Hand-over after the visit: corded, tracked robotic pool cleaner

The customer makes accessory kits for a large manufacturer of above-ground pools. It needs a robot that drives over the pool floor, brushes it and vacuums it. Owners now push a suction head by hand. Volume is 20,000 a year. The manufacturer reopens the price every year, so the robot should cost at most €90 to make, without supply box and cable.

**Given:** the customer's poolside box delivers 30 V DC, 100 W at most, and its switch is the only control. The floating cable is 14 m long, has two cores and a 7 mm jacket, and can be had with a swivel.

**Cleaning**
- Pump 10 m³/h against 0.06 bar.
- Take in pieces of 15 mm and hold back grit of 0.15 mm.
- Hold at least 2.5 litres, and bear 30 N of wet dirt.
- Travel at 0.15 m/s or more, and turn away from walls unaided.
- Leave no marks on a vinyl liner.

**Size and weight**
- At most 420 mm long, 320 mm wide and 350 mm high, to suit the kit's carton.
- At most 6.5 kg without cable. It must sink and stay on the floor.

**Handling**
- One person lifts it out full of water, which puts 150 N on the grip.
- People will also haul it out by the cable; allow 150 N.
- The dirt is emptied at the poolside without tools and without turning the robot over.
- With the robot open, no finger may reach the pump's moving parts.
- Owners must be able to replace the brush's wearing surface and the tracks themselves.

**Environment**
- Chlorinated water up to 35 °C, and sun.
- Electrical parts to IP68.
- It must stop by itself if it runs out of water.

# The design

**What the brief loads**

Three cases size the structure: 150 N on the grip, 150 N on the cable, and a jammed track. In the water the forces are small. The robot weighs 5.5 kg dry but should press on the floor with only a few newtons, so grip limits its pull. Sealing and price are harder than strength.

The power budget is tight. A pump motor at 2.2 A takes 66 W. A 24 V traction motor held to 1 A takes 24 W. Together that is 90 W of the 100 W.

**One traction motor, and steering by reversing**

Two gear motors, one for each track, would steer both ways. But at 97 mm each they are too long to lie end to end in a housing 162 mm wide inside, and the second motor and its bridge work against the €90. I use one motor and a cross shaft that drives both rear wheels.

The left pinion is pinned to the shaft and the right one is a freewheel. Ahead, both tracks run. Astern, a pawl holds the right pinion and the robot backs round its right track. Without slip that is 0.18 / 0.247 = 0.73 rad/s, or 42 degrees a second. The tracks scrub sideways, so I expect about half. The board times the turn. The robot always turns the same way, so the cable needs its swivel.

The motor gives 1.5 N·m at 110 rpm. Gears of 15:17 and 16:48 turn the rear wheels at 32 rpm. With the band bending at a radius of 54 mm, the robot travels at 0.18 m/s. Torque at the wheels is 1.5 × 17/15 × 3 = 5.1 N·m before losses, or 94 N at the band. Even dry, at 54 N of weight and a friction of 1, it needs less.

If one pinion takes it all, its teeth see 1.7 N·m / 16 mm = 106 N. At module 2 and 8 mm of face that is about 22 MPa in a stall, which acetal bears, as it yields at about 60 MPa. The freewheel's 3 mm pin is worse off: 182 N at a radius of 9.35 mm, on an arm of 5.85 mm from the shaft, bends it to about 400 MPa. It is therefore hard-drawn phosphor bronze, which also slides wet in the stainless shaft without galling. The board stops a jammed drive.

**An upright pump behind the filter**

The pump could hang in the lid, but its wires would then have to part each time the dirt is emptied. I stand the motor in a tower of the dry housing, with only its shaft in the water. The motor starts 43 mm above the floor, the propeller sits at 202 mm and the nozzle ends at 317 mm, inside the 350 mm. The nozzle turns the jet up and rearward, so its reaction presses the robot down and ahead.

Shaft power is 0.16 N·m × 314 rad/s = 50 W, which leaves 16 W of heat. A filled silicone sleeve leads it into the tower's wetted wall. Sleeve and wall together resist by about 2.2 K/W, so the motor runs some 35 K above the water, or 70 °C in a warm pool. Its cut-out opens at 90 °C.

**Dirt comes out with the lid**

A door underneath would mean turning the wet robot over. I hang the filter basket under the lid, so one lift brings out both. Inside its 2 mm walls the basket holds about 2.8 litres. Its mesh is 100 micron.

Water enters through a slot 170 mm wide and 22 mm deep behind the brush, and rises through a duct that is still 19 mm deep at its top. A silicone flap there keeps the dirt in when the pump stops. Two more flaps under the sump drain it as the robot is lifted.

The bail that lifts the lid also latches it. Two pins in the bail swing under the shell's ledge, about 20 degrees past dead centre, so a load on the lid presses the bail shut. Foam seals at the duct and the pump tube keep the latch taut.

**Keeping water out of one housing**

Both motors and the board share one housing, moulded in one with the chassis. A separate box would add a mould and a joint. The bottom cover squeezes a 2.5 mm cord by a fifth under 14 screws. Three shaft exits have bought lip seals: two of 8 × 22 × 7 and one of 8 × 19 × 7. The cross shaft runs in 698 ball bearings, and cones lead to its thinner ends so that no edge cuts a lip. The supply enters through a bought IP68 connector.

**Sinking upright without excess weight**

Every litre of trapped air needs about 1.14 kg of stainless steel to sink it, so the housing is packed tightly. Five bars of 28 × 100 × 5 mm lie under it: 0.55 kg, or 0.48 kg under water. Two foam floats sit high, so the robot lands on its tracks. I estimate 0.45 kg of weight left under water. The brush core floods through its webs and the filter vents through its cover and the lid, so that neither should trap air.

**Soft running gear that owners can change**

The tracks are TPU loops, stretched on by hand to some 35 N, without a tensioner. A toothed rib inside each loop runs in the wheels' grooves. The left front wheel turns the brush shaft, which saves a brush motor. The longest brush blades reach 1.5 mm past the tracks and bend on the floor. The TPE mat is open along a seam and hooks into a slot of the core, so it comes off with the wheels on.

**Grip and cable**

The front handle bridges a hand pocket 145 mm wide. As a plain beam over 172 mm it sees 150 × 172 / 4 = 6,450 N·mm, or about 26 MPa in PC-ABS, which yields at about 50 MPa. The cable is kinked between three ribs under a screwed clamp, which is meant to keep a haul off the connector.

**Processes at 20,000 a year**

At this volume nearly every body piece is injection moulded. That asks for draft, inside radii and 3 degrees of lean or more where steel shuts on steel.
- Chassis, housing and bottom cover are PP with 30% glass: cheap, stiff and unharmed by chlorine. The seats for bearings and shaft seals are bored after moulding.
- Shell and lid are ASA for the sun.
- The wheels' inner halves and the pinions are acetal, which runs wet.
- Mesh and flaps are cut on steel-rule dies. Pawl, ballast and motor bracket are stamped.
- The two shafts are turned from hexagon bar, which drives gear and brush without keys.

Seals, bearings, connectors and screws are catalogue types, so that they can be bid again each year. The pump motor is bought too, but with a special shaft end.

**Wiring, assembly and service**

One board carries fuse, regulator, microcontroller, traction bridge and pump switch. Pump current tells water from air, traction current shows a jam, and a tilt sensor finds walls. The three plugs differ, so none fits another's socket.

The pump goes up the tower first, then come gear motor, cross shaft, seals, pinions and board. The cover closes the housing, which is leak-tested before anything hides it. Ballast, brush, wheels and tracks follow, then body, pump tube, duct and lid. Lid, filter, mat and tracks come off without opening the dry housing.

**Check against the brief**

- Size: met, 375 × 290 × 317 mm over brush, bend relief, tracks and nozzle.
- Mass: met, 5.5 kg. Sinking and staying down: to be tested, as the 0.45 kg is a small difference of large numbers.
- Supply: met, 90 W.
- Flow of 10 m³/h at 0.06 bar: to be tested. I expect a tenth of it to enter by the seams and not by the inlet.
- Pieces of 15 mm: met, with 16.5 mm under the duct's flange and 19 mm in the duct. Two screw heads ahead of the inlet hang lower, and a piece has to pass beside them. Grit of 0.15 mm: not met. The mesh holds it. The filter's two 4 mm air vents would bypass the mesh if they ended under the lid, so they pass on through it, where the pump draws pool water in and no grit out. But grit can still pass over the basket's rim, where the snap catches leave 0.25 mm of play. Before release the rim needs a soft seal, which the model doesn't have yet. At both catches the filter's cover is open above the rim, so a seal has nothing to press on there, and its squeeze would add to the load on the catches: its place and its force have to be worked out. A test has to show that the vents still let the air out when wet, or the robot may float.
- Filter: volume met, 2.8 litres. The 30 N on its two snap catches is to be tested.
- Speed: met, 0.18 m/s. Turning: to be tested on a slippery liner. The jet pushes against the turn; if it wins, the board has to stop the pump meanwhile. Whether the robot climbs a wall far enough to trip the tilt sensor is open too.
- Liner marks: to be tested. Tracks, brush and skirt are soft.
- 150 N on grip and cable: to be tested. The handle's bar has margin; latch, screws and cable jacket need a pull test.
- Emptying without tools or turning over: met.
- Fingers: met. Nothing ensures that the robot is switched off before it is opened, and gaps of 8 mm would stop a finger of 12 mm but not a small child's. Two rings between the pump tube's guide vanes therefore leave at most 4.9 mm above the propeller, and the slots below it are 5.2 mm high. Both are too narrow for the 5.6 mm test finger of IEC 61032. Five rows of slots open 26 mm of height, as much as four rows of 6.5 mm would; the flow test has to show what the rings cost.
- Replacing the mat: the wheels stay on, but the force that hooks its stretched edges into the core isn't known yet and needs a trial by hand. Replacing the tracks: to be tested, for the force that stretches them over the wheels.
- Warm chlorinated water, sun, IP68 and the dry stop: to be tested. Chlorine attacks acetal, and sun the ABS and PC-ABS of nozzle, bail, handle, lower body and side covers, so their grades have to be settled before release.
- €90: not costed. Pieces, bought parts and assembly still have to be priced. The single traction motor, the housing moulded into the chassis, the track-driven brush and the missing tensioner serve it.

Weak spots that stay open: it turns only one way, which the customer has yet to judge. The pawl relies on its own weight, and needs a spring if grit holds it up. The steering pin has little reserve at a full stall: its alloy's yield and fatigue strength must be checked against the 400 MPa, or the traction current limited further.

design.py (build123d, millimetres) builds the pieces and their assembly, and ends with product, the parts list, where each made piece names the folder of its shop programs. Part 1 of 4:

FILE: design.py
"""Tracked robotic pool cleaner. The front faces -y and its left is +x; the body's pieces are drawn where they stand, round pieces about their own z."""

import math
from functools import cache

from build123d import *


# Thread-forming screws: pilot hole, clearance hole, boss
PILOT, CLEAR, BOSS = 2.8, 3.9, 7.5

# Mouldings: radius inside a corner of two walls, and at the root of a boss or rib; lean of steel that shuts on steel; room for a gate's vestige
CORNER_R, ROOT_R, SHUT_OFF, GATE_FLAT = 1.25, 0.8, 3.2, 0.6

# Running gear
FRONT_Y, FRONT_Z, REAR_Y, REAR_Z = -130, 52, 130, 59  # the two axles
TRACK_X, TRACK_W, BAND, LUG_H, LUGS = 123.5, 43, 3.3, 3.2, 38
FRONT_R, REAR_R = FRONT_Z - BAND - LUG_H, REAR_Z - BAND - LUG_H  # wheel rims
STRETCH = 1.4  # the track is drawn as moulded, so much short of each wheel: some 35 N of tension when it is on
TRACK_TEETH, FRONT_TEETH, REAR_TEETH, RIB_W, RIB_H = 74, 26, 30, 10, 4  # toothed rib in the track, groove in the wheels; in the band's middle the pitches are 11.33, 11.39 and 11.34
WHEEL_IN, HUB_IN, WEB_IN, WEB_OUT, TEETH_OUT, DISC_IN, HUB_OUT, DISC_OUT = 103, 104.8, 115.5, 118, 126, 129, 130.5, 144  # faces of a wheel, from the middle plane
HUB_LEAD = (9, 1)  # lead-ins of the front hubs: the bore between them lies under the track
CUP_R, CUP_FLOOR, CUPS = 30, 121, 3  # sunk screws hold the wheel's disc
SPRUE_R, SPRUE_D = 19, 3.6  # a wheel and its disc are fed from the room between them, where the stubs stand free
DISC_HOLE, DISC_NOTCHES = 19.4, 6
AXLE_END, RETAINER_D, RETAINER_T = 130.8, 18.5, 3
STUB_END, STUB_D, STUB_BORE, STUB_KEY, PLUG_SEAT, BUSHING_D, BUSHING_IN, REAR_HUB_R = 128.2, 18, 12.4, 1.5, 97, 22, 101.8, 13.3  # the rear axles are tubes
SHAFT_D, FLAT, HEX, HEX_END, BUSH_D, BUSH_FLAT, BUSH_OUT = 8, 7, 10, 94.5, 14, 6.1, 103
JOURNAL_D, FLAT_START, LEAD_IN, TAP_DRILL, TAP_DEPTH, TAP_DRILL_DEPTH = 7.96, 104.6, (0.6, 1.5), 3.3, 10, 12.5  # ends of the brush shaft
COVER_X, COVER_IN, COVER_T, COVER_HOLES, COVER_HOLE_Z, COVER_SEAT = 138, 129.5, 2.2, (-53, 66), 54, 112
LENS_Z, LENS_RISE, LENS_BELOW, LENS_ABOVE, LENS_DEEP = 33.3, 1.4, 6, 2.5, 2.3  # a pointed facet, low in each cover
BRUSH_L, LONG_R, SHORT_R, MAT_R, CORE_R, ROWS, BLADE_T, SLIT = 178, 53.5, 52, 34.5, 32, 20, (2.2, 1.6), 7  # the long blades reach past the tracks, and bend on the floor
CORE_WEB, FLOOD_HOLES, FLOOD_D, FLOOD_R = 60, 4, 14, 21  # the roller floods and drains through its webs
HOOK_SLOT, HOOK_GAP, HOOK_LEAN, HOOK_DRAFT = 9.4, 2.2, 25, 0.55  # both edges of the stretched mat hook into a dovetail slot of the core
LONG_SLITS, SHORT_SLITS = (-54, 0, 54), (-66, -39.6, -13.2, 13.2, 39.6, 66)

# Skin: side curves as (y, z) in the middle plane, then (y, z) at CROWN_X
CROWN_X = 140
CROWN = [(-176, 90, -158, 90), (-175, 120, -157, 120), (-172.5, 150, -154.5, 148), (-168, 178, -151, 174), (-160.5, 206, -144.5, 199), (-150, 228, -136, 219),
         (-136.5, 245, -125, 234), (-119.5, 258.5, -110.5, 246), (-95, 270.5, -89, 257), (-60, 279.5, -57, 265.5), (-20, 284, -19, 271.5), (25, 286, 22, 274),
         (70, 285.5, 58, 273), (106, 283, 86, 269), (133, 277, 106, 261), (150, 264, 117, 247), (156, 244, 121, 229), (158, 215, 123, 204), (159, 160, 124, 155), (160, 90, 125, 90)]
FLANK_X, FLANK_Y, FLANK_Z, FLANK_R = 140.5, -100, 50, 2500  # each flank is a shallow sphere
SHOULDER_R, RUN_OUT, WALL, SEAM = 21, 6, 2.5, 0.3
RIM = [(-147, 120), (-107, 121), (-60, 124.5), (-27, 130), (3, 137), (34, 148), (60, 159.5), (84, 174), (101, 191), (111, 208), (115, 227)]  # the shell's lower edge
POCKET_W, POCKET_BACK, POCKET_Z, POCKET_SLOPE, POCKET_R, POCKET_BACK_R, POCKET_EDGE_R = 145, -135, 133, 26, 30, 18, 3
ARCH = [(-114.1, 105), (-111.4, 150), (-109.2, 176), (-105.2, 190), (-97, 194), (-87, 188), (-78, 173), (-70, 150), (-60, 105)]  # niche in the right flank; its front leg leans by 3 degrees, as the moulds shut along it
ARCH_X, ARCH_FRAME = -117, 5
LID_X, LID_CORNER, LID_BACK, LID_FRONT_Z, LID_FRONT_R, LEDGE = 119, (108, 95), 135, 229, 28, 6
AIR_HOLES, AIR_D = ((61, -117), (85, 27)), 3
BADGE_Y, BADGE_W, BADGE_L = 5, 42, 34
BAIL_X, BAIL_W, BAIL_NOSE, BAIL_T, BAIL_PROUD, BAIL_WALL = 107, 11, -47, 7, 1, 2.2
BOW_R, BOW_Z, BOW_FRONT, BOW_BACK, BOW_RISE, BOW_RIBS, BOW_PITCH, BOW_BLEND = 72, 241, 43, 70, 9, 12, 8, 8
BOW_ROOM = 2.4  # the bow swings forward as it rises out of its channel
CAP_Y, SLOT_FRONT, SLOT_BACK = -27, -56, -14
PIVOT_Y, PIVOT_Z, PIVOT_D, PIVOT_L, PIVOT_TIGHT, PIVOT_X = -30, 259, 4, 20, 0.035, 110.5
# Two more pins in the bail are cranks, which swing under the shell's ledge and 20 degrees past their dead centre: a load on the lid presses the bail shut
PEG_ARM, PEG_ANGLE, PEG_X, PEG_EXIT, BAIL_SWING = 7.5, 76, 116, (-42, -34.8), 90
KNUCKLE_R, NOOK_Z, NOOK_T, NOOK_PLAY = 5.5, 241.2, 1.8, 0.7  # the bail's knuckles turn in two closed pockets of the lid
HANDLE_TOP, HANDLE_BOTTOM, HANDLE_STEP, HANDLE_WING, HANDLE_TIP, HANDLE_WAIST, HANDLE_HEEL = 208, 174, 65, (77, 217), (116, 219), (103, 193), (85, 175)
HANDLE_X, HANDLE_SCREWS, HANDLE_SEAT = 86, (191, 206), (186, 214)
PUMP_Y, NOZZLE_R, NOZZLE_Z, MOUTH, MOUTH_SIZE, MOUTH_TILT, NOZZLE_T = 84, 43, 272, (98.5, 306.5), (29, 22), 28, 2
COLLAR_Z, COLLAR_TILT, COLLAR = 283.6, 4.8, ((-2.4, 47, 46), (0, 42.2, 41.4), (2.6, 39.8, 38.8))  # the lid blends up round the nozzle: height, half width and half length
NOZZLE_SCREW, NOZZLE_LAND = (50, PUMP_Y), 2.3  # its foot is wider inward, to lie on the pump tube's seal
FOAM_T, FOAM_SQUEEZE = 6, 2.3  # the lid lies on two foam seals, at the duct and at the pump tube, which also keep its latch taut

# Lower body
DECK_Z, WELL_Z, SHELF_Z, BELLY_DROP = 110, 46, 227, 9.2
POSTS = ((40, -148, 124), (114, 28, 246), (52, 141, 245))  # x, y and top: where it is screwed to the shell
DECK_SCREWS, EAR_X = (80, -86), 45
FLOAT_PEG, FLOAT_Z, FLOAT_H, FLOAT_SIZE = (97, 74), 202, 52, (46, 58)
DRAIN_X, DRAIN_Y, DRAIN_SIZE, FLAP_PEGS, FLAP_T, FLAP_HOLE, FLAP_R = 40, 3, (24, 12), 11, 1, 3, 4
REST_X, REST_Y, REST_T, REST_GAP = 66, (-23, 19), (1.6, 1.4), 1  # the pump draws a clogged basket down onto two ribs of the sump, which keep its rim in the cover's groove
STUD_D, STUD_HEAD = 2.9, (5, 1.2)  # heat-staked over the flaps
SUPPLY_AT, RELIEF_X, RELIEF_W, CABLE_D = (56, 61), 18, 14, 7  # the supply's socket in the dry housing, and the cable's way out
CLAMP_Y, CLAMP_SIZE, CLAMP_PITCH, CLAMP_T, CLAMP_BITE = 140, (29, 13), 16.5, 3, 1

# Chassis with brush hood and dry housing
SIDE_X, CHASSIS_T, FLOOR_Z, SKID_Z, LIP_Y, LIP_Z, LIP_R, HOOD_R, CHEEK_R = 100, 3, 19, 9, -163, 101, 6, 56.5, 44
BOX_X, BOX_FRONT, BOX_BACK, BOX_R, FLANGE_Z, FLANGE_T, FLANGE_X, FLANGE_OUT = 84, 41, 163, 8, 29, 3.5, 97, 13
CHASSIS_R = CHASSIS_T / 2  # inside its corners
ROOF_BREAK, ROOF_FALL = 128, 13  # the roof falls away behind the lower body
LID_SCREWS = [(x, y) for y in (BOX_FRONT - 6.5, BOX_BACK + 6.5) for x in (24, 70)] + [(BOX_X + 7, y) for y in (54, 92, 155)]
TOWER_R, TOWER_TOP, MOTOR_TOP, MOTOR_D, MOTOR_L, MOTOR_PCD, NECK_D, NECK_TOP = 25.7, 156, 143, 42, 100, 35, 25, 160
GLAND, GLAND_R, CARRIER_R, NECK_END_D, GLAND_LEAD = (151.2, 153.9), 14.1, 22.2, 24, 20  # the O-ring's room in the tower; the neck's end is thinner than the ring, which passes the circlip's groove without touching
BOARD_AT, BOARD_SIZE, BOARD_HOLES, BOARD_HOLE, BOARD_R, BOARD_T = (-52.5, 76, 92), (50, 58), (42, 50), 3.8, 2, 1.6
# No plug fits another's socket. Supply: JST VH, three ways wide; pump: JST VH, two ways; traction: JST XH. Place, pitch, drill, and height with the plug on
SOCKETS, SOCKET_PITCH, SOCKET_DRILL, PLUG_TOP = ((17, 14), (17, 0), (17, -14)), (7.92, 3.96, 2.5), (1.7, 1.7, 1), (16.4, 16.4, 9.8)
VH_BASE, XH_BASE = 3.2, 2
BALLAST_SIZE, BALLAST_T, BALLAST_PITCH, BALLASTS, BALLAST_Y, BALLAST_HOLES, BALLAST_HOLE, BALLAST_R = (28, 100), 5, 31, 5, 102, 78, 6, 4
GASKET_D, COVER_PLATE, TAIL_RIBS, SLEEVE_Z = 2.5, 3, 4, (108, 142)
INLET_Y, INLET_W, OUTLET_W, DUCT_DEEP, DUCT_LEAN, DUCT_TOP, DUCT_T = -40, 170, 90, 22, 14, 174, 2
DUCT_FLANGE, DUCT_SCREWS = (92, 27), ((60, -62), (60, -19))
BLADE_Y, BLADE_Z, SKIRT_T, BLADE_SCREWS = 4, 3, (1.2, 0.8), [(x, 12) for x in (-55, 0, 55)]

# Traction
CENTRES, SHAFT_LEAN = 32, 120  # from the rear axle and the motor to the cross shaft
CROSS_Y, CROSS_Z = REAR_Y + CENTRES * math.cos(math.radians(SHAFT_LEAN)), REAR_Z + CENTRES * math.sin(math.radians(SHAFT_LEAN))
MODULE, MOTOR_TEETH, GEAR_TEETH, PINION_TEETH, RING_TEETH, FACE = 2, 15, 17, 16, 48, 8
BRACKET_X, BRACKET_T, BRACKET_TOP, BRACKET_Y, BRACKET_LOW, BRACKET_FOOT, BRACKET_SCREWS = 50, 1.5, 98, (95, 157.5), 39, 18, ((41, 100), (41, 152.5))
BRACKET_R, BRACKET_HOLE, SHAFT_HOLE = 3, 4, 13
FORK_W, FORK_T, FORK_TOP, FORK_FLOOR, FORK_PLAY, FORK_LEAD = (24, 9), (2.4, 1.9), 46, 36.5, 0.2, (1.8, 3)  # two forks of the bottom cover hold the bracket's lower edge
GEAR_X, GEAR_SEAT, GEARBOX_PCD, GEARBOX_L, CAN_L = 55, 68, 28, 39.5, 57
SEAL_D, SEAL_W, BEARING_D, BEARING_W, SEAT_IN, SEAL_IN, SEAT_OUT = 22, 7, 19, 6, 84, 90.5, 98  # lip seals 8 x 22 x 7; ball bearings 698
CROSS_SHOULDER, CONE_X, CONE_ANGLE, END_D, CROSS_END = 83.8, 97, 15, 7, 114.5  # the shaft's ends are thinner than its journals, so that no edge touches a seal's lip
PINION_IN, PINION_HUB, PINION_OUT = 98.3, 112.5, 114.5
PIN_D, PIN_L, PIN_HOLE, DRIVE_PIN_X, PIN_POCKET_D = 3, 18, 3.1, 100.6, 19  # both pinions take the longest pin of ISO 2338, 18.5
RAMPS, RAMP_LOW, RAMP_HIGH, RAMP_START = 3, 8, 11, 66  # the freewheel in the steering pinion
RATCHET_TEETH, RATCHET_ROOT, RATCHET_TIP = 12, 12.3, 15
PAWL_ANGLE, PAWL_L, PAWL_OFF, PAWL_T, PAWL_X, PAWL_EYE, PAWL_HOLE, PAWL_LIFT = 70, 18, 17, 2, 98.8, 13.6, 7.3, 15  # where its tip lies on the ratchet; its pivot is so far behind the tip, and off the shaft
PAWL_TAIL, PAWL_PEG_D = 10, 4  # a peg under its tail ends its lift
# Circlips DIN 471: groove diameter and width, thickness, height of the lugs, width opposite the gap, plier holes
PINION_CLIP, CARRIER_CLIP = (6.7, 0.9, 0.8, 3.1, 1.4, 1.2), (22.9, 1.3, 1.2, 4.4, 3, 2)

# Pump and filter
TUBE_R, TUBE_T, TUBE_FLANGE_R, SLOTS_Z, SLOT_H, SLOT_ROWS, VANES, VANE_Z = 24, 2.2, 41, 155.5, 5.2, 5, 5, 216
TUBE_TOP, WINDOW_Z, GUARD_R, GUARD_H, NOZZLE_SEAL = NOZZLE_Z - WALL - FOAM_T + FOAM_SQUEEZE, (118, 148), (12.5, 18.5), 15, (68, 82)
PROP_Z, PROP_R, PROP_BLADES, PROP_SWEEP, PROP_RISE, SHAFT_TOP = 202, 23.2, 3, 90, 13, 205
PROP_SEAT_D, PROP_FLAT, PROP_SEAT_L, PUMP_SEAL_D = 6, 5.5, 13, 19  # the shaft's flat lies on a thinner end, clear of the lip of its seal 8 x 19 x 7
PUMP_SEAL_TIGHT = 0.2  # the seal's moulded seat is so much smaller, and still grips when the acetal is warm and wet
BASKET_Z, BASKET_TOP, BASKET_T, BASKET_R = 54, 236, 2, 8
BASKET_LOW, BASKET_HIGH, BASKET_STEP = (73, -96, 20), (96, -113, 40), (-62, -24)  # half width, front, back; the wall behind the duct
CATCH_Y, CATCH_Z, CATCH_W, CATCH_X, CATCH_LAP, CATCH_PLAY, TAB_Z = -36, 222, 20, 96.6, 2.1, 0.25, 204
MESH_T, MESH_LAP, MESH_R = 0.3, 3, 6
DRAIN_FLAP, INLET_FLAP = ((34, 30), [FLAP_PEGS], 10), ((OUTLET_W + 8, 36), [8, 24, 40], 13)  # size, and the holes for the pegs
FILTER_CUPS, VENT_AT, VENT_D = ((62, -80, 254), (62, 12, 264)), (30, -30), 4

# Sealed connector of the SP17 size: thread, flange and its height with the gasket, barrel, and the plug's ring and length
SUPPLY_THREAD, SUPPLY_FLANGE, SUPPLY_BARREL, SUPPLY_NUT, SUPPLY_PLUG = (17, 11), (25, 3.5), (20, 12), (22, 5), (24.6, 57)


# ---------------------------------------------------------------- sketches and plain bodies that many pieces use

def both(points):
    """The places, and their mirror images across the middle plane."""
    return [(side * p[0], *p[1:]) for p in points for side in (-1, 1)]


def polar(radius, angle, centre=(0, 0)):
    return centre[0] + radius * math.cos(math.radians(angle)), centre[1] + radius * math.sin(math.radians(angle))


def slope(angle):
    return math.tan(math.radians(angle))


def moved(points, by):
    """The points of a curve, set off square to it: to its right where by is positive."""
    curve = Edge.make_spline([(*p, 0) for p in points])
    ways = [curve.tangent_at(Vector(*p, 0)) for p in points]
    return [(p[0] + by * t.Y, p[1] - by * t.X) for p, t in zip(points, ways)]


def block(x0, x1, y0, y1, z0, z1):
    return Solid.make_box(x1 - x0, y1 - y0, z1 - z0, Plane((x0, y0, z0)))


def post(start, way, length, d, draft=0.6):
    """A round boss or core pin, d across where it starts, that narrows by its draft."""
    plane = Plane(start, z_dir=way)
    if not draft:
        return Solid.make_cylinder(d / 2, length, plane)
    return Solid.make_cone(d / 2, d / 2 - length * slope(draft), length, plane)


def turned(points, plane=Plane.XY):
    """A body of revolution about the plane's z, from (radius, height) points."""
    with BuildPart() as body:
        with BuildSketch(Plane.XZ):
            Polygon(*points, align=None)
        revolve(axis=Axis.Z)
    return plane * body.part


def across(points, x0, x1):
    """A side outline of (y, z) points, extruded from x0 to x1."""
    return Solid.extrude(Face(Wire.make_polygon([(x0, *p) for p in points])), (x1 - x0, 0, 0))


def tapered(*levels):
    """A ruled loft through rounded rectangles (z, x0, x1, y0, y1, corner radius); between two square-cornered ones, a wedge with flat sides."""
    if len(levels) == 2 and not any(level[5] for level in levels):
        (z, x0, x1, y0, y1, _), (top, a0, a1, b0, b1, _) = sorted(levels)
        return Solid.make_wedge(x1 - x0, top - z, y1 - y0, a0 - x0, y1 - b1, a1 - x0, y1 - b0, Plane((x0, y1, z), x_dir=(1, 0, 0), z_dir=(0, -1, 0)))
    with BuildPart() as body:
        for z, x0, x1, y0, y1, r in levels:
            with BuildSketch(Plane(((x0 + x1) / 2, (y0 + y1) / 2, z))):
                RectangleRounded(x1 - x0, y1 - y0, r) if r else Rectangle(x1 - x0, y1 - y0)
        loft(ruled=True)
    return body.part


def drafted(outline, plane, height, draft):
    """outline(grow), a flat wire, raised from the plane; it narrows by the draft."""
    top = outline(-abs(height) * slope(draft))
    return Solid.make_loft([plane * outline(0), plane.offset(height) * top], ruled=True)


def round_outline(points, radii, grow=0.0):
    """A closed outline through corner points that run anticlockwise, grown all round, each corner with its radius."""
    corners, sizes = [], []
    for before, here, after, r in zip(points[-1:] + points[:-1], points, points[1:] + points[:1], radii):
        a, b = (Vector(*here) - Vector(*before)).normalized(), (Vector(*after) - Vector(*here)).normalized()
        corners.append(Vector(*here) + Vector(a.Y + b.Y, -a.X - b.X) * (grow / (1 + a.dot(b))))
        sizes.append((max(r + math.copysign(1, a.cross(b).Z) * grow, 0.4), a, b))
    arcs = []
    for corner, (r, a, b) in zip(corners, sizes):
        reach = r * slope(a.get_angle(b) / 2)
        arcs.append(Edge.make_tangent_arc(corner - a * reach, a, corner + b * reach))
    lines = [Edge.make_line(p @ 1, q @ 0) for p, q in zip(arcs, arcs[1:] + arcs[:1])]
    return Wire([edge for pair in zip(arcs, lines) for edge in pair])


def inside_corners(part, wanted=None, least=50, core=False):
    """The wanted edges at which two faces meet in a hollow, turned by that angle or more; of a core, the ridges that will leave one."""
    met, corners = {}, ShapeList()
    for face in part.faces():
        for edge in filter(wanted, face.edges()):
            normal = face.normal_at(edge @ 0.5)
            other = met.setdefault(edge, normal)
            if normal.get_angle(other) > least and (normal.cross(other).dot(edge % 0.5) < 0) != core:
                corners.append(edge)
    return corners


def symmetric(half):
    """Corners (x, y, radius) of the +x half of an outline, anticlockwise, completed by their mirror images."""
    whole = half + [(-x, y, r) for x, y, r in reversed(half) if x]
    return [p[:2] for p in whole], [p[2] for p in whole]


# ---------------------------------------------------------------- the skin; depth is measured inward from the outer surface

def side_curves(depth):
    return moved([r[:2] for r in CROWN], depth), moved([r[2:] for r in CROWN], depth)


def lengthwise(points):
    """A curve from the front foot over the top to the rear, through one point for each row of CROWN."""
    steps = [0]
    for a, b in zip(CROWN, CROWN[1:]):
        steps.append(steps[-1] + math.dist(a[:2], b[:2]))
    return Edge.make_spline(points, parameters=steps)


def side_section(x, points):
    curve = lengthwise([(x, *p) for p in points])
    feet = [curve @ 1, Vector(x, points[-1][0], 70), Vector(x, points[0][0], 70), curve @ 0]
    return Wire([curve, *(Edge.make_line(a, b) for a, b in zip(feet, feet[1:]))])


@cache
def crown(depth):
    """Front, top and back in one sweep, arched from side to side."""
    middle, edge = side_curves(depth)
    reach = 1.1
    outer = [(a[0] + (b[0] - a[0]) * reach**2, a[1] + (b[1] - a[1]) * reach**2) for a, b in zip(middle, edge)]
    return Solid.make_loft([side_section(-reach * CROWN_X, outer), side_section(0, middle), side_section(reach * CROWN_X, outer)])


def flank(side, depth):
    return Solid.make_sphere(FLANK_R - depth, Plane((side * (FLANK_X - FLANK_R), FLANK_Y, FLANK_Z), x_dir=(0, 1, 0), z_dir=(0, 0, 1)))


def shoulder(middle, edge, depth):
    """Points from the middle of the crown round the shoulder, which runs out into the flank."""
    drop, r = math.dist(middle, edge), SHOULDER_R - depth
    place = lambda x, inward: Vector(x, *(a + (b - a) * inward / drop for a, b in zip(middle, edge)))
    flank_x = lambda inward: FLANK_X - depth - math.dist(tuple(place(0, inward))[1:], (FLANK_Y, FLANK_Z)) ** 2 / (2 * FLANK_R)
    low = 0.63 * drop + 0.8 * r
    first, last = math.atan(1.6 * drop / CROWN_X), math.radians(90 - RUN_OUT) - math.atan(flank_x(low + 1) - flank_x(low))
    start = flank_x(low) - 0.45 - r * (math.sin(last) - math.sin(first))
    sunk = drop * (start / CROWN_X) ** 2
    arc = [(start + r * (math.sin(t) - math.sin(first)), sunk + r * (math.cos(first) - math.cos(t))) for t in [first + (last - first) * k / 4 for k in range(5)]]
    return [place(*p) for p in [(0, 0), *arc, (arc[-1][0] + 14 * math.cos(last), arc[-1][1] + 14 * math.sin(last))]]


@cache
def skin(depth):
    """The outer body: the crown with its shoulders, between the two flanks."""
    lines = list(zip(*(shoulder(a, b, depth) for a, b in zip(*side_curves(depth)))))
    left, right = ([Wire([lengthwise([(side * p.X, p.Y, p.Z) for p in line])]) for line in lines] for side in (-1, 1))
    bands = [left[-2:], left[1:-1], [left[1], right[0], right[1]], right[1:-1], right[-2:]]
    top = Shell([Shell.make_loft(band).face() for band in bands])
    between = block(-150, 150, -200, 200, 100, 300) & flank(-1, depth) & flank(1, depth)
    return next(piece for piece in between.split(top, keep=Keep.ALL) if piece.is_inside((0, 0, 200)))


def skin_z(x, y):
    """Height of the top at that place."""
    return max(point.Z for point, _ in skin(0).find_intersection_points(Axis((x, y, 400), (0, 0, -1))))


def skin_y(x, z):
    """Where the front lies at that place."""
    return min(point.Y for point, _ in crown(0).find_intersection_points(Axis((x, -300, z), (0, 1, 0))))


def rim_section(x, drop, lean=0.0):
    """All that lies over the rim, set down by drop, on a plane that leans inward."""
    points = moved(RIM, drop)
    place = lambda y, z: (x - lean * (z - RIM[0][1]), y, z)
    curve = Edge.make_spline([place(*p) for p in points], parameters=[math.dist(RIM[0], p) for p in RIM])
    corners = [points[-1], (points[-1][0] + 10, 340), (-240, 340), (-240, points[0][1]), points[0]]
    return Wire([curve, *(Edge.make_line(place(*a), place(*b)) for a, b in zip(corners, corners[1:]))])


@cache
def over_rim(drop=0.0):
    with BuildPart() as body:
        add(Solid.extrude(Face(rim_section(-220, drop)), (440, 0, 0)))
        add(block(-220, 220, 0, 240, SHELF_Z - drop, 340))
    return body.part


@cache
def pocket(depth=0.0):
    """The scoop behind the front handle; it opens upward."""
    half, back = POCKET_W / 2 + depth, POCKET_BACK + depth
    floor = POCKET_Z - depth / math.cos(math.radians(POCKET_SLOPE))
    with BuildPart() as body:
        add(tapered((90, -half + 1.2, half - 1.2, -240, back - 2.4, 0), (320, -half - 1.8, half + 1.8, -240, back + 1.2, 0)))
        split(bisect_by=Plane((0, -180, floor), z_dir=(0, -slope(POCKET_SLOPE), 1)))
        fillet([e for e in body.edges() if -230 < e.center().Y < back - 10 and e.center().Z < 200], POCKET_R + depth)
        fillet([e for e in body.faces().sort_by(Axis.Y)[-1].edges() if e.center().Z < 310], POCKET_BACK_R + depth)
    return body.part


@cache
def lid_room(grow=0.0):
    """All within the lid's outline."""
    corners = symmetric([(LID_X + 1.5, -200, 1), (LID_X, -70, 900), (LID_X - 3, 30, 400), (*LID_CORNER, 6), (48, LID_BACK - 4, 120), (0, LID_BACK + 1, 200)])
    front = Plane((0, -146, LID_FRONT_Z), x_dir=(1, 0, 0), z_dir=(0, -1, slope(20)))
    face = round_outline(*symmetric([(LID_X, 0, LID_FRONT_R), (LID_X + 26, 260, 1)]), grow)
    with BuildPart() as body:
        add(drafted(lambda g: round_outline(*corners, grow + g), Plane.XY.offset(200), 110, -0.5))
        add(Solid.extrude(Face(front.offset(90) * face), front.z_dir * -420), mode=Mode.INTERSECT)
    return body.part


def arch_section(x, grow):
    curve = Edge.make_spline([(x, *p) for p in moved(ARCH, -grow)], parameters=list(range(len(ARCH))))
    feet = [curve @ 1, Vector(x, (curve @ 1).Y + 3, 90), Vector(x, (curve @ 0).Y - 0.5, 90), curve @ 0]
    return Wire([curve, *(Edge.make_line(a, b) for a, b in zip(feet, feet[1:]))])


@cache
def niche(depth=0.0):
    """The arched hollow in the right flank; it opens downward."""
    with BuildPart() as body:
        add(Solid.make_loft([arch_section(-146, depth - 1), arch_section(-131, depth - 2.5), arch_section(ARCH_X + depth + 3, depth - 7)]))
        split(bisect_by=Plane((ARCH_X + depth, 0, DECK_Z), z_dir=(-1, 0, -slope(3))))
        if depth <= WALL:
            fillet(body.faces().sort_by(Axis.X)[-1].edges().sort_by(SortBy.LENGTH)[-1], CORNER_R + depth)
    return body.part


def arch_frame():
    """The arch's wall flares into a wider edge at the skin."""
    return Solid.make_loft([arch_section(x, ARCH_FRAME - less) for x, less in ((-141, 1.4), (-136.5, 1.9), (-133.3, 5.3))], ruled=True)


@cache
def handle_seat():
    return skin_y(HANDLE_X, HANDLE_SEAT[1])


def shell_body(depth):
    """The shell as a solid, with the scoop, the seat of the lid and two upright seats under the handle's wings."""
    with BuildPart() as seat:
        add(lid_room(depth))
        add(skin(WALL + SEAM + depth), mode=Mode.SUBTRACT)
    w, low, high = 5 + depth, HANDLE_SEAT[0] - depth, HANDLE_SEAT[1] + 12
    with BuildPart() as wings:
        add([tapered((low, x - w, x + w, -190, handle_seat() + depth, 0), (high, x - w - 0.5, x + w + 0.5, -190, handle_seat() + depth, 0)) for x in (-HANDLE_X, HANDLE_X)])
        fillet([e for e in wings.edges() if e.center().Y > -189 and e.center().Z < high - 1], CORNER_R + depth)
    with BuildPart() as body:
        add(skin(depth))
        add(pocket(depth), mode=Mode.SUBTRACT)
        if depth in (0, WALL):
            top = max(body.faces(), key=lambda f: f.area * (f.center().Z > 200))
            fillet([e for e in top.edges() if abs(e.center().X) < POCKET_W / 2 + 3 + depth and e.center().Y < 0 and e.center().Z > DECK_Z], CORNER_R if depth else POCKET_EDGE_R)
        add(seat.part, mode=Mode.SUBTRACT)
        add(wings.part, mode=Mode.SUBTRACT)
        if depth == WALL:  # round the wings' seats, and under the lid's seat
            fillet(inside_corners(body.part, lambda e: e.center().Z > HANDLE_BOTTOM and (e.center().Y > -110 or e.center().Z < HANDLE_SEAT[1] or abs(e.center().X) < POCKET_W / 2 - WALL), 20, core=True), ROOT_R)
    return body.part


def bail_corners(ahead):
    inner, front = BAIL_X - BAIL_W, BOW_FRONT - ahead
    return symmetric([(0, front + 2, 300), (inner - 2, front - 10, 5), (inner, BAIL_NOSE, 1.5), (BAIL_X, BAIL_NOSE, 1.5), (BAIL_X - 1.5, BOW_BACK - 16, 3), (40, BOW_BACK, 300)])


def bail_plan(grow=0.0, draft=0.7, ahead=0.0):
    return drafted(lambda g: round_outline(*bail_corners(ahead), grow + g), Plane.XY.offset(NOOK_Z), 85, draft)


def bail_body(depth):
    """The top of the lid with the bow standing on it, as a solid."""
    with BuildPart() as body:
        add(crown(depth - BAIL_PROUD))
        add(post((0, BOW_FRONT - 14, BOW_Z), (0, 1, 0), 50, 2 * (BOW_R - depth - 14 * slope(BOW_RISE)), -BOW_RISE))
    return body.part


def bow_blend(side):
    """Rounds the foot of the bow into the arm."""
    sections = []
    for y in (BOW_FRONT - 13, BOW_FRONT + 11, BOW_FRONT + 35):
        r, top = BOW_R + (y - BOW_FRONT) * slope(BOW_RISE), lambda x: skin_z(x, y) + BAIL_PROUD - 0.1
        angle = math.degrees(math.asin((top(0.8 * r) - BOW_Z) / r))
        foot, up = (polar(r - 0.1, angle + more, (0, BOW_Z)) for more in (0, math.degrees(BOW_BLEND / r)))
        a, b, c, d = (Vector(side * x, y, z) for x, z in (up, foot, (foot[0] + BOW_BLEND, top(foot[0] + BOW_BLEND)), (foot[0] - 1, foot[1] - 1.5)))
        sections.append(Wire([Edge.make_bezier(a, b, c), Edge.make_line(c, d), Edge.make_line(d, a)]))
    return Solid.make_loft(sections)


def handle_corners():
    return symmetric([(0, HANDLE_BOTTOM, 2000), (*HANDLE_HEEL, 12), (*HANDLE_WAIST, 70), (*HANDLE_TIP, 4), (*HANDLE_WING, 6), (HANDLE_STEP, HANDLE_TOP, 6)])


def handle_plan(grow=0.0):
    return drafted(lambda g: round_outline(*handle_corners(), grow + g), Plane.XZ.offset(130), 60, 1)


@cache
def handle_face(depth=0.0):
    """All behind the handle's face: a full bar in the middle that flattens into two wings."""
    sections = []
    for x in range(-125, 126, 25):
        swell = max(0.0, math.cos(x * math.pi / 250)) ** 2
        rows = ((166, 3.5, -2), (178, 4, 4), (190, 4, 9), (202, 4, 9), (214, 4, 5), (226, 3.5, -1))  # z, standing proud, and more in the middle
        curve = Edge.make_spline([(x, skin_y(x, z) - proud - more * swell + depth, z) for z, proud, more in rows], parameters=[r[0] for r in rows])
        back = [curve @ 1, Vector(x, -110, rows[-1][0]), Vector(x, -110, rows[0][0]), curve @ 0]
        sections.append(Wire([curve, *(Edge.make_line(a, b) for a, b in zip(back, back[1:]))]))
    return Solid.make_loft(sections)


def mouth_plane():
    return Plane((0, *MOUTH), x_dir=(1, 0, 0), z_dir=(0, slope(MOUTH_TILT), 1))


@cache
def nozzle_body(depth=0.0, land=0.0):
    """The cowl that turns the jet rearward."""
    foot = Plane((0, PUMP_Y, NOZZLE_Z - WALL - 1)) * Wire.make_circle(NOZZLE_R + 1 - depth - land)
    waist = Plane((0, PUMP_Y + 3.5, NOZZLE_Z + 17.5), x_dir=(1, 0, 0), z_dir=(0, slope(MOUTH_TILT / 2.5), 1)) * Wire.make_ellipse(NOZZLE_R - 6.5 - depth, NOZZLE_R - 8.5 - depth)
    mouth = mouth_plane().offset(1) * Wire.make_ellipse(MOUTH_SIZE[0] - depth, MOUTH_SIZE[1] - depth)
    return Solid.make_loft([foot, waist, mouth])


def collar_plane(height):
    return Plane((0, PUMP_Y + 0.5, COLLAR_Z), x_dir=(1, 0, 0), z_dir=(0, slope(COLLAR_TILT), 1)).offset(height)


# ---------------------------------------------------------------- shell, lid, handles and lower body

UP, DOWN = (0, 0, 1), (0, 0, -1)


@cache
def relief_at():
    """Where the cable passes the middle of the shell's rear wall."""
    z = SHELF_Z + RELIEF_W / 2
    return RELIEF_X, round(max(p.Y for p, _ in crown(WALL / 2).find_intersection_points(Axis((RELIEF_X, 300, z), (0, -1, 0)))), 1), z


def relief_notch(grow=0.0):
    x, y, _ = relief_at()
    half = RELIEF_W / 2 + grow
    return across([(y - 8, SHELF_Z - 5), (y + 8, SHELF_Z - 5), (y + 8, SHELF_Z + RELIEF_W + grow), (y - 8, SHELF_Z + RELIEF_W + grow)], x - half, x + half)


def handle_pins():
    return [post((x, handle_seat() + WALL + 0.5, z), (0, -1, 0), 90, CLEAR, 0) for x, z in both([(HANDLE_X, z) for z in HANDLE_SCREWS])]


def peg_place(swing=0.0):
    """The latch pin's (y, z) with the bail raised so far: lying flat, it is 0.6 under the shell's ledge."""
    return polar(PEG_ARM, PEG_ANGLE + swing, (PIVOT_Y, PIVOT_Z))


def make_shell():
    with BuildPart() as opening:
        add(lid_room(-LEDGE))
        add(pocket(WALL + LEDGE), mode=Mode.SUBTRACT)
    with BuildPart() as shell:
        add(shell_body(0))
        add(over_rim(), mode=Mode.INTERSECT)
        add(shell_body(WALL), mode=Mode.SUBTRACT)
        add(opening.part, mode=Mode.SUBTRACT)
        add(bail_plan(3.4, -0.7), mode=Mode.SUBTRACT)  # room for the lid's channel
        exits = [block(x - 6, x + 6, *PEG_EXIT, PIVOT_Z, 290) for x in (4.9 - PEG_X, PEG_X - 4.9)]  # where the latch pins come free
        add([niche(ARCH_FRAME + SEAM), relief_notch(), *exits], mode=Mode.SUBTRACT)
        front, side, rear = (both([p]) for p in POSTS)  # bosses for the lower body
        bosses = [post(p, UP, 40, BOSS, -0.7) - pocket(WALL / 2) for p in front] + [post(p, UP, skin_z(*p[:2]) - 4.2 - p[2], BOSS, -0.7) for p in side]
        add(bosses + [post(p, UP, 40, BOSS, -0.7) & crown(WALL / 2) for p in rear])
        add([post(p, UP, 19, PILOT) for p in front] + [post(p, UP, 15, PILOT) for p in rear] + [post(p, UP, skin_z(*p[:2]) - 2 * WALL - 0.8 - p[2], PILOT, 0) for p in side] + handle_pins(), mode=Mode.SUBTRACT)
    return shell.part


@cache
def channel(depth=0.0):
    """The trough in which the bail lies, to either side of its bow."""
    inner = 44 - depth
    with BuildPart() as body:
        add(bail_plan(0.1 + depth, -0.7, BOW_ROOM))
        add(tapered((230, -inner - 1, inner + 1, 0, 100, 0), (330, -inner + 1, inner - 1, 0, 100, 0)), mode=Mode.SUBTRACT)
        add(block(-130, 130, -80, SLOT_BACK - 0.5, 200, 340), mode=Mode.SUBTRACT)
        add(crown(BAIL_T - BAIL_PROUD + 0.1 + depth), mode=Mode.SUBTRACT)
        if not depth:
            fillet([e for floor in body.faces().sort_by(Axis.Z)[:2] for e in floor.edges() if e.center().Y > SLOT_BACK], 1)
    return body.part


def pivot_pins(d, at=(PIVOT_Y, PIVOT_Z)):
    return [post((side * (BAIL_X - BAIL_W - 5), *at), (side, 0, 0), 90, d, 0) for side in (-1, 1)]


def nook(side, grow=0.0):
    """The pocket in which a knuckle of the bail turns; grown by the wall, its outside."""
    x, levels = side * (BAIL_X - BAIL_W / 2), []
    for z in (NOOK_Z - grow, 290):
        half, lean = BAIL_W / 2 + NOOK_PLAY + grow, (z - PIVOT_Z) * slope(0.6)
        levels.append((z, x - half - lean, x + half + lean, SLOT_FRONT - grow - lean + 0.2, SLOT_BACK + grow + lean, 0))
    with BuildPart() as body:
        add(tapered(*levels))
        fillet([e for e in body.edges() if e.center().Z < NOOK_Z + 1 and e.center().Y < SLOT_BACK - 1 or e.center().Y < SLOT_FRONT + 1 and e.center().Z < 289], NOOK_T / 2 + grow)
    return body.part


def peg_slot(side):
    """The arc in a pocket's outer wall in which the latch pin runs; its end stops the raised bail."""
    with BuildPart() as slot:
        with BuildSketch(Plane.YZ.offset(side * (BAIL_X - 1))):
            SlotArc(Edge.make_three_point_arc(*(peg_place(swing) for swing in (-4, BAIL_SWING / 2, BAIL_SWING - 1))), PIVOT_D + 0.4)
        extrude(amount=side * 90)
    return slot.part


def make_lid():
    seats = both([*FILTER_CUPS, (*NOZZLE_SCREW, NOZZLE_Z)])  # bosses for filter cover and nozzle
    with BuildPart() as hanging:
        add([post(p, UP, 35, BOSS - 0.5, -0.7) for p in seats])
        add([nook(-1, NOOK_T), nook(1, NOOK_T), channel(WALL)])
        add(crown(WALL / 2), mode=Mode.INTERSECT)
    drains = [post((x, y, NOOK_Z + 1), DOWN, 4, AIR_D, 0) for x, y in both([(BAIL_X - 3, PIVOT_Y + 10)])]
    half, front, back = BADGE_W / 2, BADGE_Y - BADGE_L / 2, BADGE_Y + BADGE_L / 2
    badge = round_outline(*symmetric([(0, front - 2, 14), (half - 5, front + 7, 14), (half, back - 2, 4), (0, back + 1, 90)]))
    with BuildPart() as lid:
        add(skin(0))
        add(lid_room(-SEAM - 0.1), mode=Mode.INTERSECT)
        add(Solid.make_loft([collar_plane(height) * Wire.make_ellipse(*size) for height, *size in COLLAR]))
        add(skin(WALL), mode=Mode.SUBTRACT)
        add(hanging.part)
        add([channel(), pocket(SEAM), nozzle_body(-SEAM)], mode=Mode.SUBTRACT)
        add([nook(-1), nook(1)], mode=Mode.SUBTRACT)
        add([peg_slot(-1), peg_slot(1)] + pivot_pins(PIVOT_D + 0.25) + drains, mode=Mode.SUBTRACT)
        add([post(p, UP, skin_z(*p[:2]) - 2 - p[2], PILOT) for p in seats] + [post((*p, 240), UP, 60, AIR_D, 0) for p in both(AIR_HOLES)] + [post((*p, 240), UP, 60, VENT_D + 3.8, 0) for p in both([VENT_AT])], mode=Mode.SUBTRACT)
        add(Solid.extrude(Face(Plane.XY.offset(275) * badge), (0, 0, 20)) - crown(0.6), mode=Mode.SUBTRACT)  # the seat of the badge
        back = lid.part.bounding_box().max.Y - GATE_FLAT
        split(bisect_by=Plane((0, back, skin_z(0, back)), z_dir=(0, 1, -slope(1))), keep=Keep.BOTTOM)  # keeps the gate's vestige off the shell
    return lid.part


def under_bail(inset=0.0):
    """All below the bail, less the two knuckles; the bow's skirt is shorter than its ribs."""
    low = PIVOT_Z - KNUCKLE_R + inset
    knuckle = [(BAIL_NOSE - 30, 290), (BAIL_NOSE - 1, PIVOT_Z + 2 + inset), (PIVOT_Y - 4, low), (PIVOT_Y + 4 - inset, low), (PIVOT_Y + 11 - inset, PIVOT_Z + 10), (PIVOT_Y + 13 - inset, 290)]
    with BuildPart() as body:
        add(bail_body(BAIL_T - inset))
        add(post((0, BOW_FRONT - 13, BOW_Z), (0, 1, 0), 60, 2 * (BOW_R - 4.5 + inset - 13 * slope(BOW_RISE)), -BOW_RISE))
        add(across(knuckle, -130, 130), mode=Mode.SUBTRACT)
    return body.part


def bail_cap(side):
    """The middle and the foot of the cap over a pivot."""
    x = side * (BAIL_X - BAIL_W + 4.2)
    return x, skin_z(x, CAP_Y) + BAIL_PROUD


def make_bail():
    ribs = [(k - (BOW_RIBS - 1) / 2) * BOW_PITCH for k in range(BOW_RIBS)]
    with BuildPart() as bow_ribs:
        for x in ribs:
            foot = BOW_Z + math.sqrt((BOW_R - BAIL_T) ** 2 - x * x) - 6
            add(tapered((foot, x - 0.55, x + 0.55, BOW_FRONT - 12, BOW_BACK + 5, 0), (foot + 26, x - 0.95, x + 0.95, BOW_FRONT - 12, BOW_BACK + 5, 0)))
        add(tapered((PIVOT_Z, -BAIL_X, BAIL_X, SLOT_BACK + 4, SLOT_BACK + 5.2, 0), (290, -BAIL_X, BAIL_X, SLOT_BACK + 3.7, SLOT_BACK + 5.5, 0)))  # shuts the hollow arms against the suction
        add(bail_plan(-1), mode=Mode.INTERSECT)
        add(bail_body(1.2), mode=Mode.INTERSECT)
        add(bail_body(BAIL_T - 0.1), mode=Mode.SUBTRACT)
    with BuildPart() as bail:
        add(bail_body(0))
        add([bow_blend(-1), bow_blend(1)])
        add(bail_plan(), mode=Mode.INTERSECT)
        add(under_bail(), mode=Mode.SUBTRACT)
        add(bail_body(WALL) & bail_plan(-BAIL_WALL), mode=Mode.SUBTRACT)
        add(bow_ribs.part)
        caps = [bail_cap(-1), bail_cap(1)]
        add([tapered((top - 2, x - 3.5, x + 3.5, CAP_Y - 8, CAP_Y + 10, 2), (top + 2, x - 3.3, x + 3.3, CAP_Y - 5, CAP_Y + 7, 2), (top + 3.2, x - 2.4, x + 2.4, CAP_Y - 2.5, CAP_Y + 4.5, 1.5)) for x, top in caps])
        add([tapered((top - 5, x - 1.3, x + 1.5, CAP_Y - 5, CAP_Y + 7, 0), (top + 0.6, x - 1.1, x + 1.3, CAP_Y - 3, CAP_Y + 5, 0)) for x, top in caps], mode=Mode.SUBTRACT)
        add(pivot_pins(PIVOT_D - PIVOT_TIGHT) + pivot_pins(PIVOT_D - PIVOT_TIGHT, peg_place()), mode=Mode.SUBTRACT)
    return bail.part

def make_handle():
    with BuildPart() as ribs:
        add([Solid.make_loft([Plane.XZ.offset(-y) * Pos(0, z) * Wire.make_rect(2 * HANDLE_X - 14, t) for y, t in ((-150, 1), (-180, 1.7))]) for z in (185, 197)])
        add(handle_face(WALL / 2), mode=Mode.INTERSECT)
    with BuildPart() as hollow:
        add(handle_face(WALL) & handle_plan(-WALL))
        fillet(max(hollow.faces().sort_by(Axis.Y)[:8], key=lambda f: f.area).edges(), CORNER_R)
    with BuildPart() as handle:
        add(handle_face())
        add(handle_plan(), mode=Mode.INTERSECT)
        fillet(max(handle.faces().sort_by(Axis.Y)[:8], key=lambda f: f.area).edges(), 2)
        add(hollow.part, mode=Mode.SUBTRACT)
        add(ribs.part)
        fillet(inside_corners(handle.part, lambda e: abs(e.center().X) < HANDLE_X), ROOT_R)
        add(skin(-0.1), mode=Mode.SUBTRACT)
        seats = both([(HANDLE_X, handle_seat(), z) for z in HANDLE_SCREWS])
        add([post(p, (0, -1, 0), 30, BOSS - 0.5, -0.7) & handle_face(WALL / 2) for p in seats])
        add([post(p, (0, -1, 0), 30, PILOT) & handle_face(1.6) for p in seats], mode=Mode.SUBTRACT)
    return handle.part


def make_nozzle():
    x, y = NOZZLE_SCREW
    with BuildPart() as nozzle:
        add(nozzle_body())
        split(bisect_by=mouth_plane(), keep=Keep.BOTTOM)
        split(bisect_by=Plane.XY.offset(NOZZLE_Z - WALL))
        with BuildSketch(Plane((0, y, NOZZLE_Z - WALL))):  # two ears under the lid
            SlotCenterToCenter(2 * x, 11)
            with Locations((-x, 0), (x, 0)):
                Circle(CLEAR / 2, mode=Mode.SUBTRACT)
        extrude(amount=WALL)
        add(nozzle_body(NOZZLE_T, NOZZLE_LAND), mode=Mode.SUBTRACT)
    return nozzle.part


def belly(depth):
    """All over the lower body's underside, which follows the rim and is bevelled toward both flanks."""
    steps = ((200, 1 - 1.12 * depth), (142, 1 - 1.12 * depth), (124, BELLY_DROP - depth))
    sections = [rim_section(side * x, drop, side * 0.125) for side in (-1, 1) for x, drop in steps[::-side]]
    return Solid.make_loft(sections, ruled=True)


def chin(depth):
    """What the bevel under the front takes away."""
    sections = []
    for z, back in ((DECK_Z - 8, 12), (DECK_Z + 16, -6)):
        edge, middle = CROWN[1][2] + back + 1.25 * depth, CROWN[1][0] + back + 1.25 * depth
        wide = middle + (edge - middle) * 1.2**2
        curve = Edge.make_bezier((-1.2 * CROWN_X, wide, z), (0, 2 * middle - wide, z), (1.2 * CROWN_X, wide, z))
        corners = [curve @ 1, Vector(1.2 * CROWN_X, -250, z), Vector(-1.2 * CROWN_X, -250, z), curve @ 0]
        sections.append(Wire([curve, *(Edge.make_line(a, b) for a, b in zip(corners, corners[1:]))]))
    return Solid.make_loft(sections, ruled=True)


def well(depth):
    """The sump in which the filter hangs."""
    with BuildPart() as sump:
        add(tapered((WELL_Z + depth, -80 + depth, 80 - depth, -30 + depth, 27 - depth, 10 - depth), (DECK_Z + 1 + 2 * depth, -87 + depth, 87 - depth, -47.8 + 0.6 * depth, 36 - depth, 10 - depth)))
        fillet(sump.edges().group_by(Axis.Z)[0], CORNER_R + WALL - depth)
    return sump.part


def tub_body(depth):
    """The lower body as a solid, before the skin trims it."""
    corners = symmetric([(92, -152, 8), (92, 64, 30), (44, 124, 30)])
    with BuildPart() as keel:
        add(drafted(lambda g: round_outline(*corners, g - depth), Plane.XY.offset(DECK_Z + depth), 125, -2))
        fillet(keel.edges().group_by(Axis.Z)[0], CORNER_R + WALL - depth)
    with BuildPart() as body:
        add(belly(depth))
        add(keel.part)
        if depth < WALL:
            add(block(-200, 200, 100, 240, SHELF_Z - WALL + depth, 340))
        add(chin(depth), mode=Mode.SUBTRACT)
    return body.part


def screw_tower(x, y, top, grow=0.0):
    """The hollow of a post, from below; grown by the wall, the post."""
    return post((x, y, top - WALL + grow), DOWN, top - 100, 8 + 2 * grow, -0.7)


def float_peg(x, y, grow=0.0):
    return post((x, y, FLOAT_Z + FLOAT_H - 10 + grow), DOWN, 110, 7 + 2 * grow, -1)


def duct_plane():
    return Plane((0, INLET_Y, FLOOR_Z), x_dir=(1, 0, 0), z_dir=(0, -slope(DUCT_LEAN), 1))


def duct_size(z):
    """Outer width and depth of the duct where it passes that height, and its middle."""
    share = (z - FLOOR_Z) / (DUCT_TOP - FLOOR_Z)
    return INLET_W + (OUTLET_W - INLET_W) * share + 2 * DUCT_T, (DUCT_DEEP + 2 * DUCT_T - 3 * share) / math.cos(math.radians(DUCT_LEAN)), INLET_Y - (z - FLOOR_Z) * slope(DUCT_LEAN)


def duct_hole(z, thickness):
    w, deep, y = duct_size(z + thickness / 2)
    return tapered(*[(at, -w / 2 - 2.5, w / 2 + 2.5, y - deep / 2 - 1.5, y + deep / 2 + 1.5, 4) for at in (z - 1, z + thickness + 1)])


def deck_hole():
    """Hugs the leaning duct, so that the pump draws little water past the inlet."""
    w, deep, y = duct_size(DECK_Z + WALL / 2)
    x, reach = w / 2 + 0.6, deep / 2 + 0.6
    outline = round_outline(*symmetric([(x - 0.75, y - reach, 7), (x + 0.75, y + reach, 7)]))
    return Solid.extrude(Face(Plane.XY.offset(DECK_Z - 1) * outline), (0, 0, WALL + 2))


def stud(at, way, staked):
    """Holds a flap on the face at that place: with its head, or straight as it leaves the mould."""
    r, head_r, head_t = STUD_D / 2, STUD_HEAD[0] / 2, STUD_HEAD[1]
    end = FLAP_T + head_t * (head_r / r) ** 2
    tip = [(head_r, FLAP_T), (head_r, FLAP_T + head_t), (0, FLAP_T + head_t)] if staked else [(r - 0.05, end), (0, end)]
    return turned([(0, -1), (r, -1), (r, FLAP_T), *tip], Plane(at, z_dir=way))


CLAMP_Z = SHELF_Z + (RELIEF_W + CABLE_D) / 2
CLAMP_SCREWS = [(RELIEF_X + way * CLAMP_PITCH / 2, CLAMP_Y, CLAMP_Z) for way in (-1, 1)]


def clamp_rib(root, tip, y, x=0.0):
    """Stands across the cable, and bites into its jacket."""
    return tapered((root, x - 3.8, x + 3.8, y - 1, y + 1, 0), (tip, x - 3.6, x + 3.6, y - 0.6, y + 0.6, 0))


def basket_rest(x):
    """A rib on the sump's floor, just under the basket; the water drains round its ends."""
    (front, back), (root, tip) = REST_Y, REST_T
    return tapered((WELL_Z + WALL, x - root / 2, x + root / 2, front, back, 0), (BASKET_Z - REST_GAP, x - tip / 2, x + tip / 2, front + 0.2, back - 0.2, 0))


def make_lower_body(staked=True):
    with BuildPart() as above:  # it ends at the rim, but for a lip inside the shell
        add(over_rim(0.1))
        add(block(-7, 7, -180, -160, RIM[0][1] - GATE_FLAT, RIM[0][1] + 1))  # room for the vestige of the shell's gate
        add(skin(WALL + SEAM) & block(-150, 150, -200, 0, 105, 160), mode=Mode.SUBTRACT)
    with BuildPart() as tub:
        add(skin(0))
        add(tub_body(0), mode=Mode.INTERSECT)
        add(over_rim(-4), mode=Mode.SUBTRACT)
        add(above.part, mode=Mode.SUBTRACT)
        add(well(0))
        nose = (skin(2 * WALL - 0.4) & block(-150, 150, -200, -135, DECK_Z + 8, 200)).faces().sort_by(Axis.Z)[0]  # raised with draft behind the lip
        inside = skin(2 * WALL) + block(-150, 150, 60, 200, 100, 300) + Solid.extrude(Pos(0, 0.12, -8) * nose, (0, -0.3, 20))
        add([inside & tub_body(WALL), well(WALL)], mode=Mode.SUBTRACT)
        fillet([e for e in tub.edges() if abs(e.center().Z - DECK_Z - WALL) < 0.01 and abs(e.center().X) < 87 and abs(e.center().Y) < 50], CORNER_R + WALL)  # the sump's mouth
        fillet(inside_corners(tub.part, lambda e: e.length > 190 and 130 < abs(e.center().X) < 135, 25), CORNER_R)  # behind the lip
        fillet(inside_corners(tub.part, lambda e: e.length > 190 and e.center().Y < -155 and e.center().Z < RIM[0][1] - 1, 25), CORNER_R)  # behind the bevel
        fillet(inside_corners(tub.part, lambda e: abs(e.center().X) < 95 and e.center().Y > -155, 25), CORNER_R)  # round sump and keel, and under the shelf
        within = tub_body(WALL / 2)
        add((niche(WALL) + arch_frame()) & skin(0.05) & within)
        add(niche(), mode=Mode.SUBTRACT)
        add([tower & within for tower in [screw_tower(*p, WALL) for p in both(POSTS)] + [float_peg(*p, 2) for p in both([FLOAT_PEG])]])
        fillet(inside_corners(tub.part, lambda e: any(math.dist(tuple(e.center())[:2], p[:2]) < 9 for p in both([*POSTS[::2], FLOAT_PEG]))), ROOT_R)
        add([screw_tower(*p) for p in both(POSTS)] + [float_peg(*p) for p in both([FLOAT_PEG])], mode=Mode.SUBTRACT)
        add([post((x, y, top - 5), UP, 6, CLEAR, 0) for x, y, top in both(POSTS)] + [deck_hole()], mode=Mode.SUBTRACT)
        with BuildSketch(Plane.XY.offset(DECK_Z - 1)):
            with Locations((0, PUMP_Y)):
                Circle(TOWER_R + 0.4)
            with Locations(SUPPLY_AT):
                Circle(SUPPLY_FLANGE[0] / 2 + 1)
            with Locations(*both([DECK_SCREWS, (EAR_X, PUMP_Y)])):
                Circle(CLEAR / 2)
        extrude(amount=WALL + 2, mode=Mode.SUBTRACT)
        add(post((0, PUMP_Y, DECK_Z), UP, CHASSIS_R, 2 * (TOWER_R + CHASSIS_R + 0.2), 45), mode=Mode.SUBTRACT)  # clears the tower's root
        with BuildSketch(Plane.XY.offset(WELL_Z - 1)):  # drains, each with a bar that backs its flap
            with Locations(*both([(DRAIN_X, DRAIN_Y)])):
                RectangleRounded(*DRAIN_SIZE, 3)
                Rectangle(3, DRAIN_SIZE[1], mode=Mode.SUBTRACT)
        extrude(amount=WALL + 2, mode=Mode.SUBTRACT)
        add([basket_rest(x) for x in (-REST_X, REST_X)])
        fillet(inside_corners(tub.part, lambda e: abs(e.center().Z - WELL_Z - WALL) < 0.01), ROOT_R)
        add([stud((x + dx, y - 14, WELL_Z), DOWN, staked) for x, y in both([(DRAIN_X, DRAIN_Y)]) for dx in (-FLAP_PEGS, FLAP_PEGS)])
        add([post(p, DOWN, CLAMP_Z - SHELF_Z + 1, BOSS, -0.7) for p in CLAMP_SCREWS] + [clamp_rib(SHELF_Z - 1, CLAMP_Z - CABLE_D + CLAMP_BITE, CLAMP_Y + dy, RELIEF_X) for dy in (-5.5, 5.5)])
        add([post(p, DOWN, CLAMP_Z - SHELF_Z + 0.5, PILOT) for p in CLAMP_SCREWS], mode=Mode.SUBTRACT)
        add(post((0, 0, WELL_Z + 1), DOWN, 6, 4.4, 1))  # the stub of the sprue
    return tub.part


def make_float():
    """Closed-cell foam, pushed on its peg, off which shell and lid don't let it rise"""
    w, deep = (v / 2 for v in FLOAT_SIZE)
    with BuildPart() as foam:
        add(tapered((0, -w, w, -deep, deep, 8), (FLOAT_H, 1.5 - w, w - 1.5, 1.5 - deep, deep - 1.5, 7)))
        fillet(foam.edges().group_by(Axis.Z)[-1], 4)
        add(Pos(0, 0, -FLOAT_Z) * float_peg(0, 0, 1.8), mode=Mode.SUBTRACT)
    return foam.part


def make_bend_relief():
    """Sits in the notch between shell and lower body; the cable runs along y"""
    half, gap = RELIEF_W / 2, WALL / 2 + 1.1
    with BuildPart() as relief:
        add(block(-half, half, -gap, gap, -half, half))
        add([block(-half - 3, half + 3, y, y + 3, -half, half + 2.5) for y in (-gap - 3, gap)])
        tail = [(0, 0), (6.5, 0)] + [(6.5 - 0.3 * k - dip, 5 * k + at) for k in range(6) for dip, at in ((0, 3), (0.7, 3.4), (0.7, 4.6), (0.3, 5))] + [(0, 30)]
        add(turned(tail, Plane((0, gap + 3, 0), z_dir=(0, 1, 0))))
        add(post((0, -20, 0), (0, 1, 0), 70, CABLE_D, 0), mode=Mode.SUBTRACT)
    return relief.part


def make_cable_clamp():
    """Screwed down on the lower body's shelf: its rib kinks the cable between two there, so that no pull reaches the plug"""
    with BuildPart() as clamp:
        with BuildSketch():
            RectangleRounded(*CLAMP_SIZE, 4)
        extrude(amount=CLAMP_T + 4, taper=1)
        with BuildSketch(Plane.XY.offset(CLAMP_T)):
            RectangleRounded(CLAMP_SIZE[0] - 4.4, CLAMP_SIZE[1] - 4.4, 2)
        extrude(amount=4, taper=-1, mode=Mode.SUBTRACT)
        add(clamp_rib(0, -CLAMP_BITE, 0))
        add([post((way * CLAMP_PITCH / 2, 0, 0), UP, CLAMP_T, CLEAR, 0) for way in (-1, 1)], mode=Mode.SUBTRACT)
    return clamp.part


# ---------------------------------------------------------------- tracks, wheels, side covers and brush

LOOP_FRONT, LOOP_REAR = (FRONT_Y + STRETCH, FRONT_Z), (REAR_Y - STRETCH, REAR_Z)
SPAN = LOOP_REAR[0] - LOOP_FRONT[0]
RISE = 2 * math.atan((REAR_Z - FRONT_Z) / SPAN)  # of the track's upper run
FRONT_PITCH_R, REAR_PITCH_R = FRONT_R + BAND / 2, REAR_R + BAND / 2  # the band bends about its middle, and there its teeth are evenly spaced
TRACK_L = 2 * SPAN + REAR_PITCH_R * (math.pi + RISE) + FRONT_PITCH_R * (math.pi - RISE)


def on_track(s):
    """The point (y, z) of the track's inner face, s along the band's middle from under the front axle rearward, and the angle at which it looks outward."""
    s %= TRACK_L
    rear, top = SPAN + REAR_PITCH_R * (math.pi + RISE), 2 * SPAN + REAR_PITCH_R * (math.pi + RISE)
    if s < SPAN:
        return (LOOP_FRONT[0] + s, FRONT_Z - FRONT_R), -90
    if s < rear:
        angle = math.degrees((s - SPAN) / REAR_PITCH_R) - 90
        return polar(REAR_R, angle, LOOP_REAR), angle
    angle = 90 + math.degrees(RISE)
    if s < top:
        return polar(s - rear, angle + 90, polar(REAR_R, angle, LOOP_REAR)), angle
    angle += math.degrees((s - top) / FRONT_PITCH_R)
    return polar(FRONT_R, angle, LOOP_FRONT), angle


def track_plane(s):
    """x across the track, z outward."""
    at, angle = on_track(s)
    return Plane((0, *at), x_dir=(1, 0, 0), z_dir=(0, *polar(1, angle)))


def tooth_angle(s):
    """Where the track's tooth nearest to s sits on its wheel."""
    pitch = TRACK_L / TRACK_TEETH
    return on_track(round(s / pitch) * pitch)[1]


def track_loop(x, out):
    """The track's outline, so far outside its inner face."""
    front, rear, top = LOOP_FRONT, LOOP_REAR, 90 + math.degrees(RISE)
    a, b = ([(x, *polar(r + out, t, centre)) for t in turn] for r, centre, turn in ((REAR_R, rear, (-90, 0, top)), (FRONT_R, front, (top, 180, 270))))
    return Wire([Edge.make_line(b[2], a[0]), Edge.make_three_point_arc(*a), Edge.make_line(a[2], b[0]), Edge.make_three_point_arc(*b)])


def track_body(*levels):
    return Solid.make_loft([track_loop(x, out) for x, out in levels], ruled=True)


def lug(scale):
    """A forked lug: two prongs at one edge of the track, which run together into a stem at the other."""
    edge = TRACK_W / 2 + 1
    with BuildSketch() as fork:
        with BuildLine():
            Spline((-edge, 9.6 * scale), (-8, 9.3 * scale), (4, 7 * scale), (13, 4.6 * scale), (edge, 4 * scale))
            Line((-edge, 9.6 * scale), (-edge, 3.4 / scale))
            Spline((-edge, 3.4 / scale), (-6, 3.1 / scale), (1.5 - 2 * scale, 0), tangents=((1, 0), (0, -1)))
            Line((edge, 4 * scale), (edge, 0))
            mirror(about=Plane.XZ)
        make_face()
    return fork.sketch.face().outer_wire()
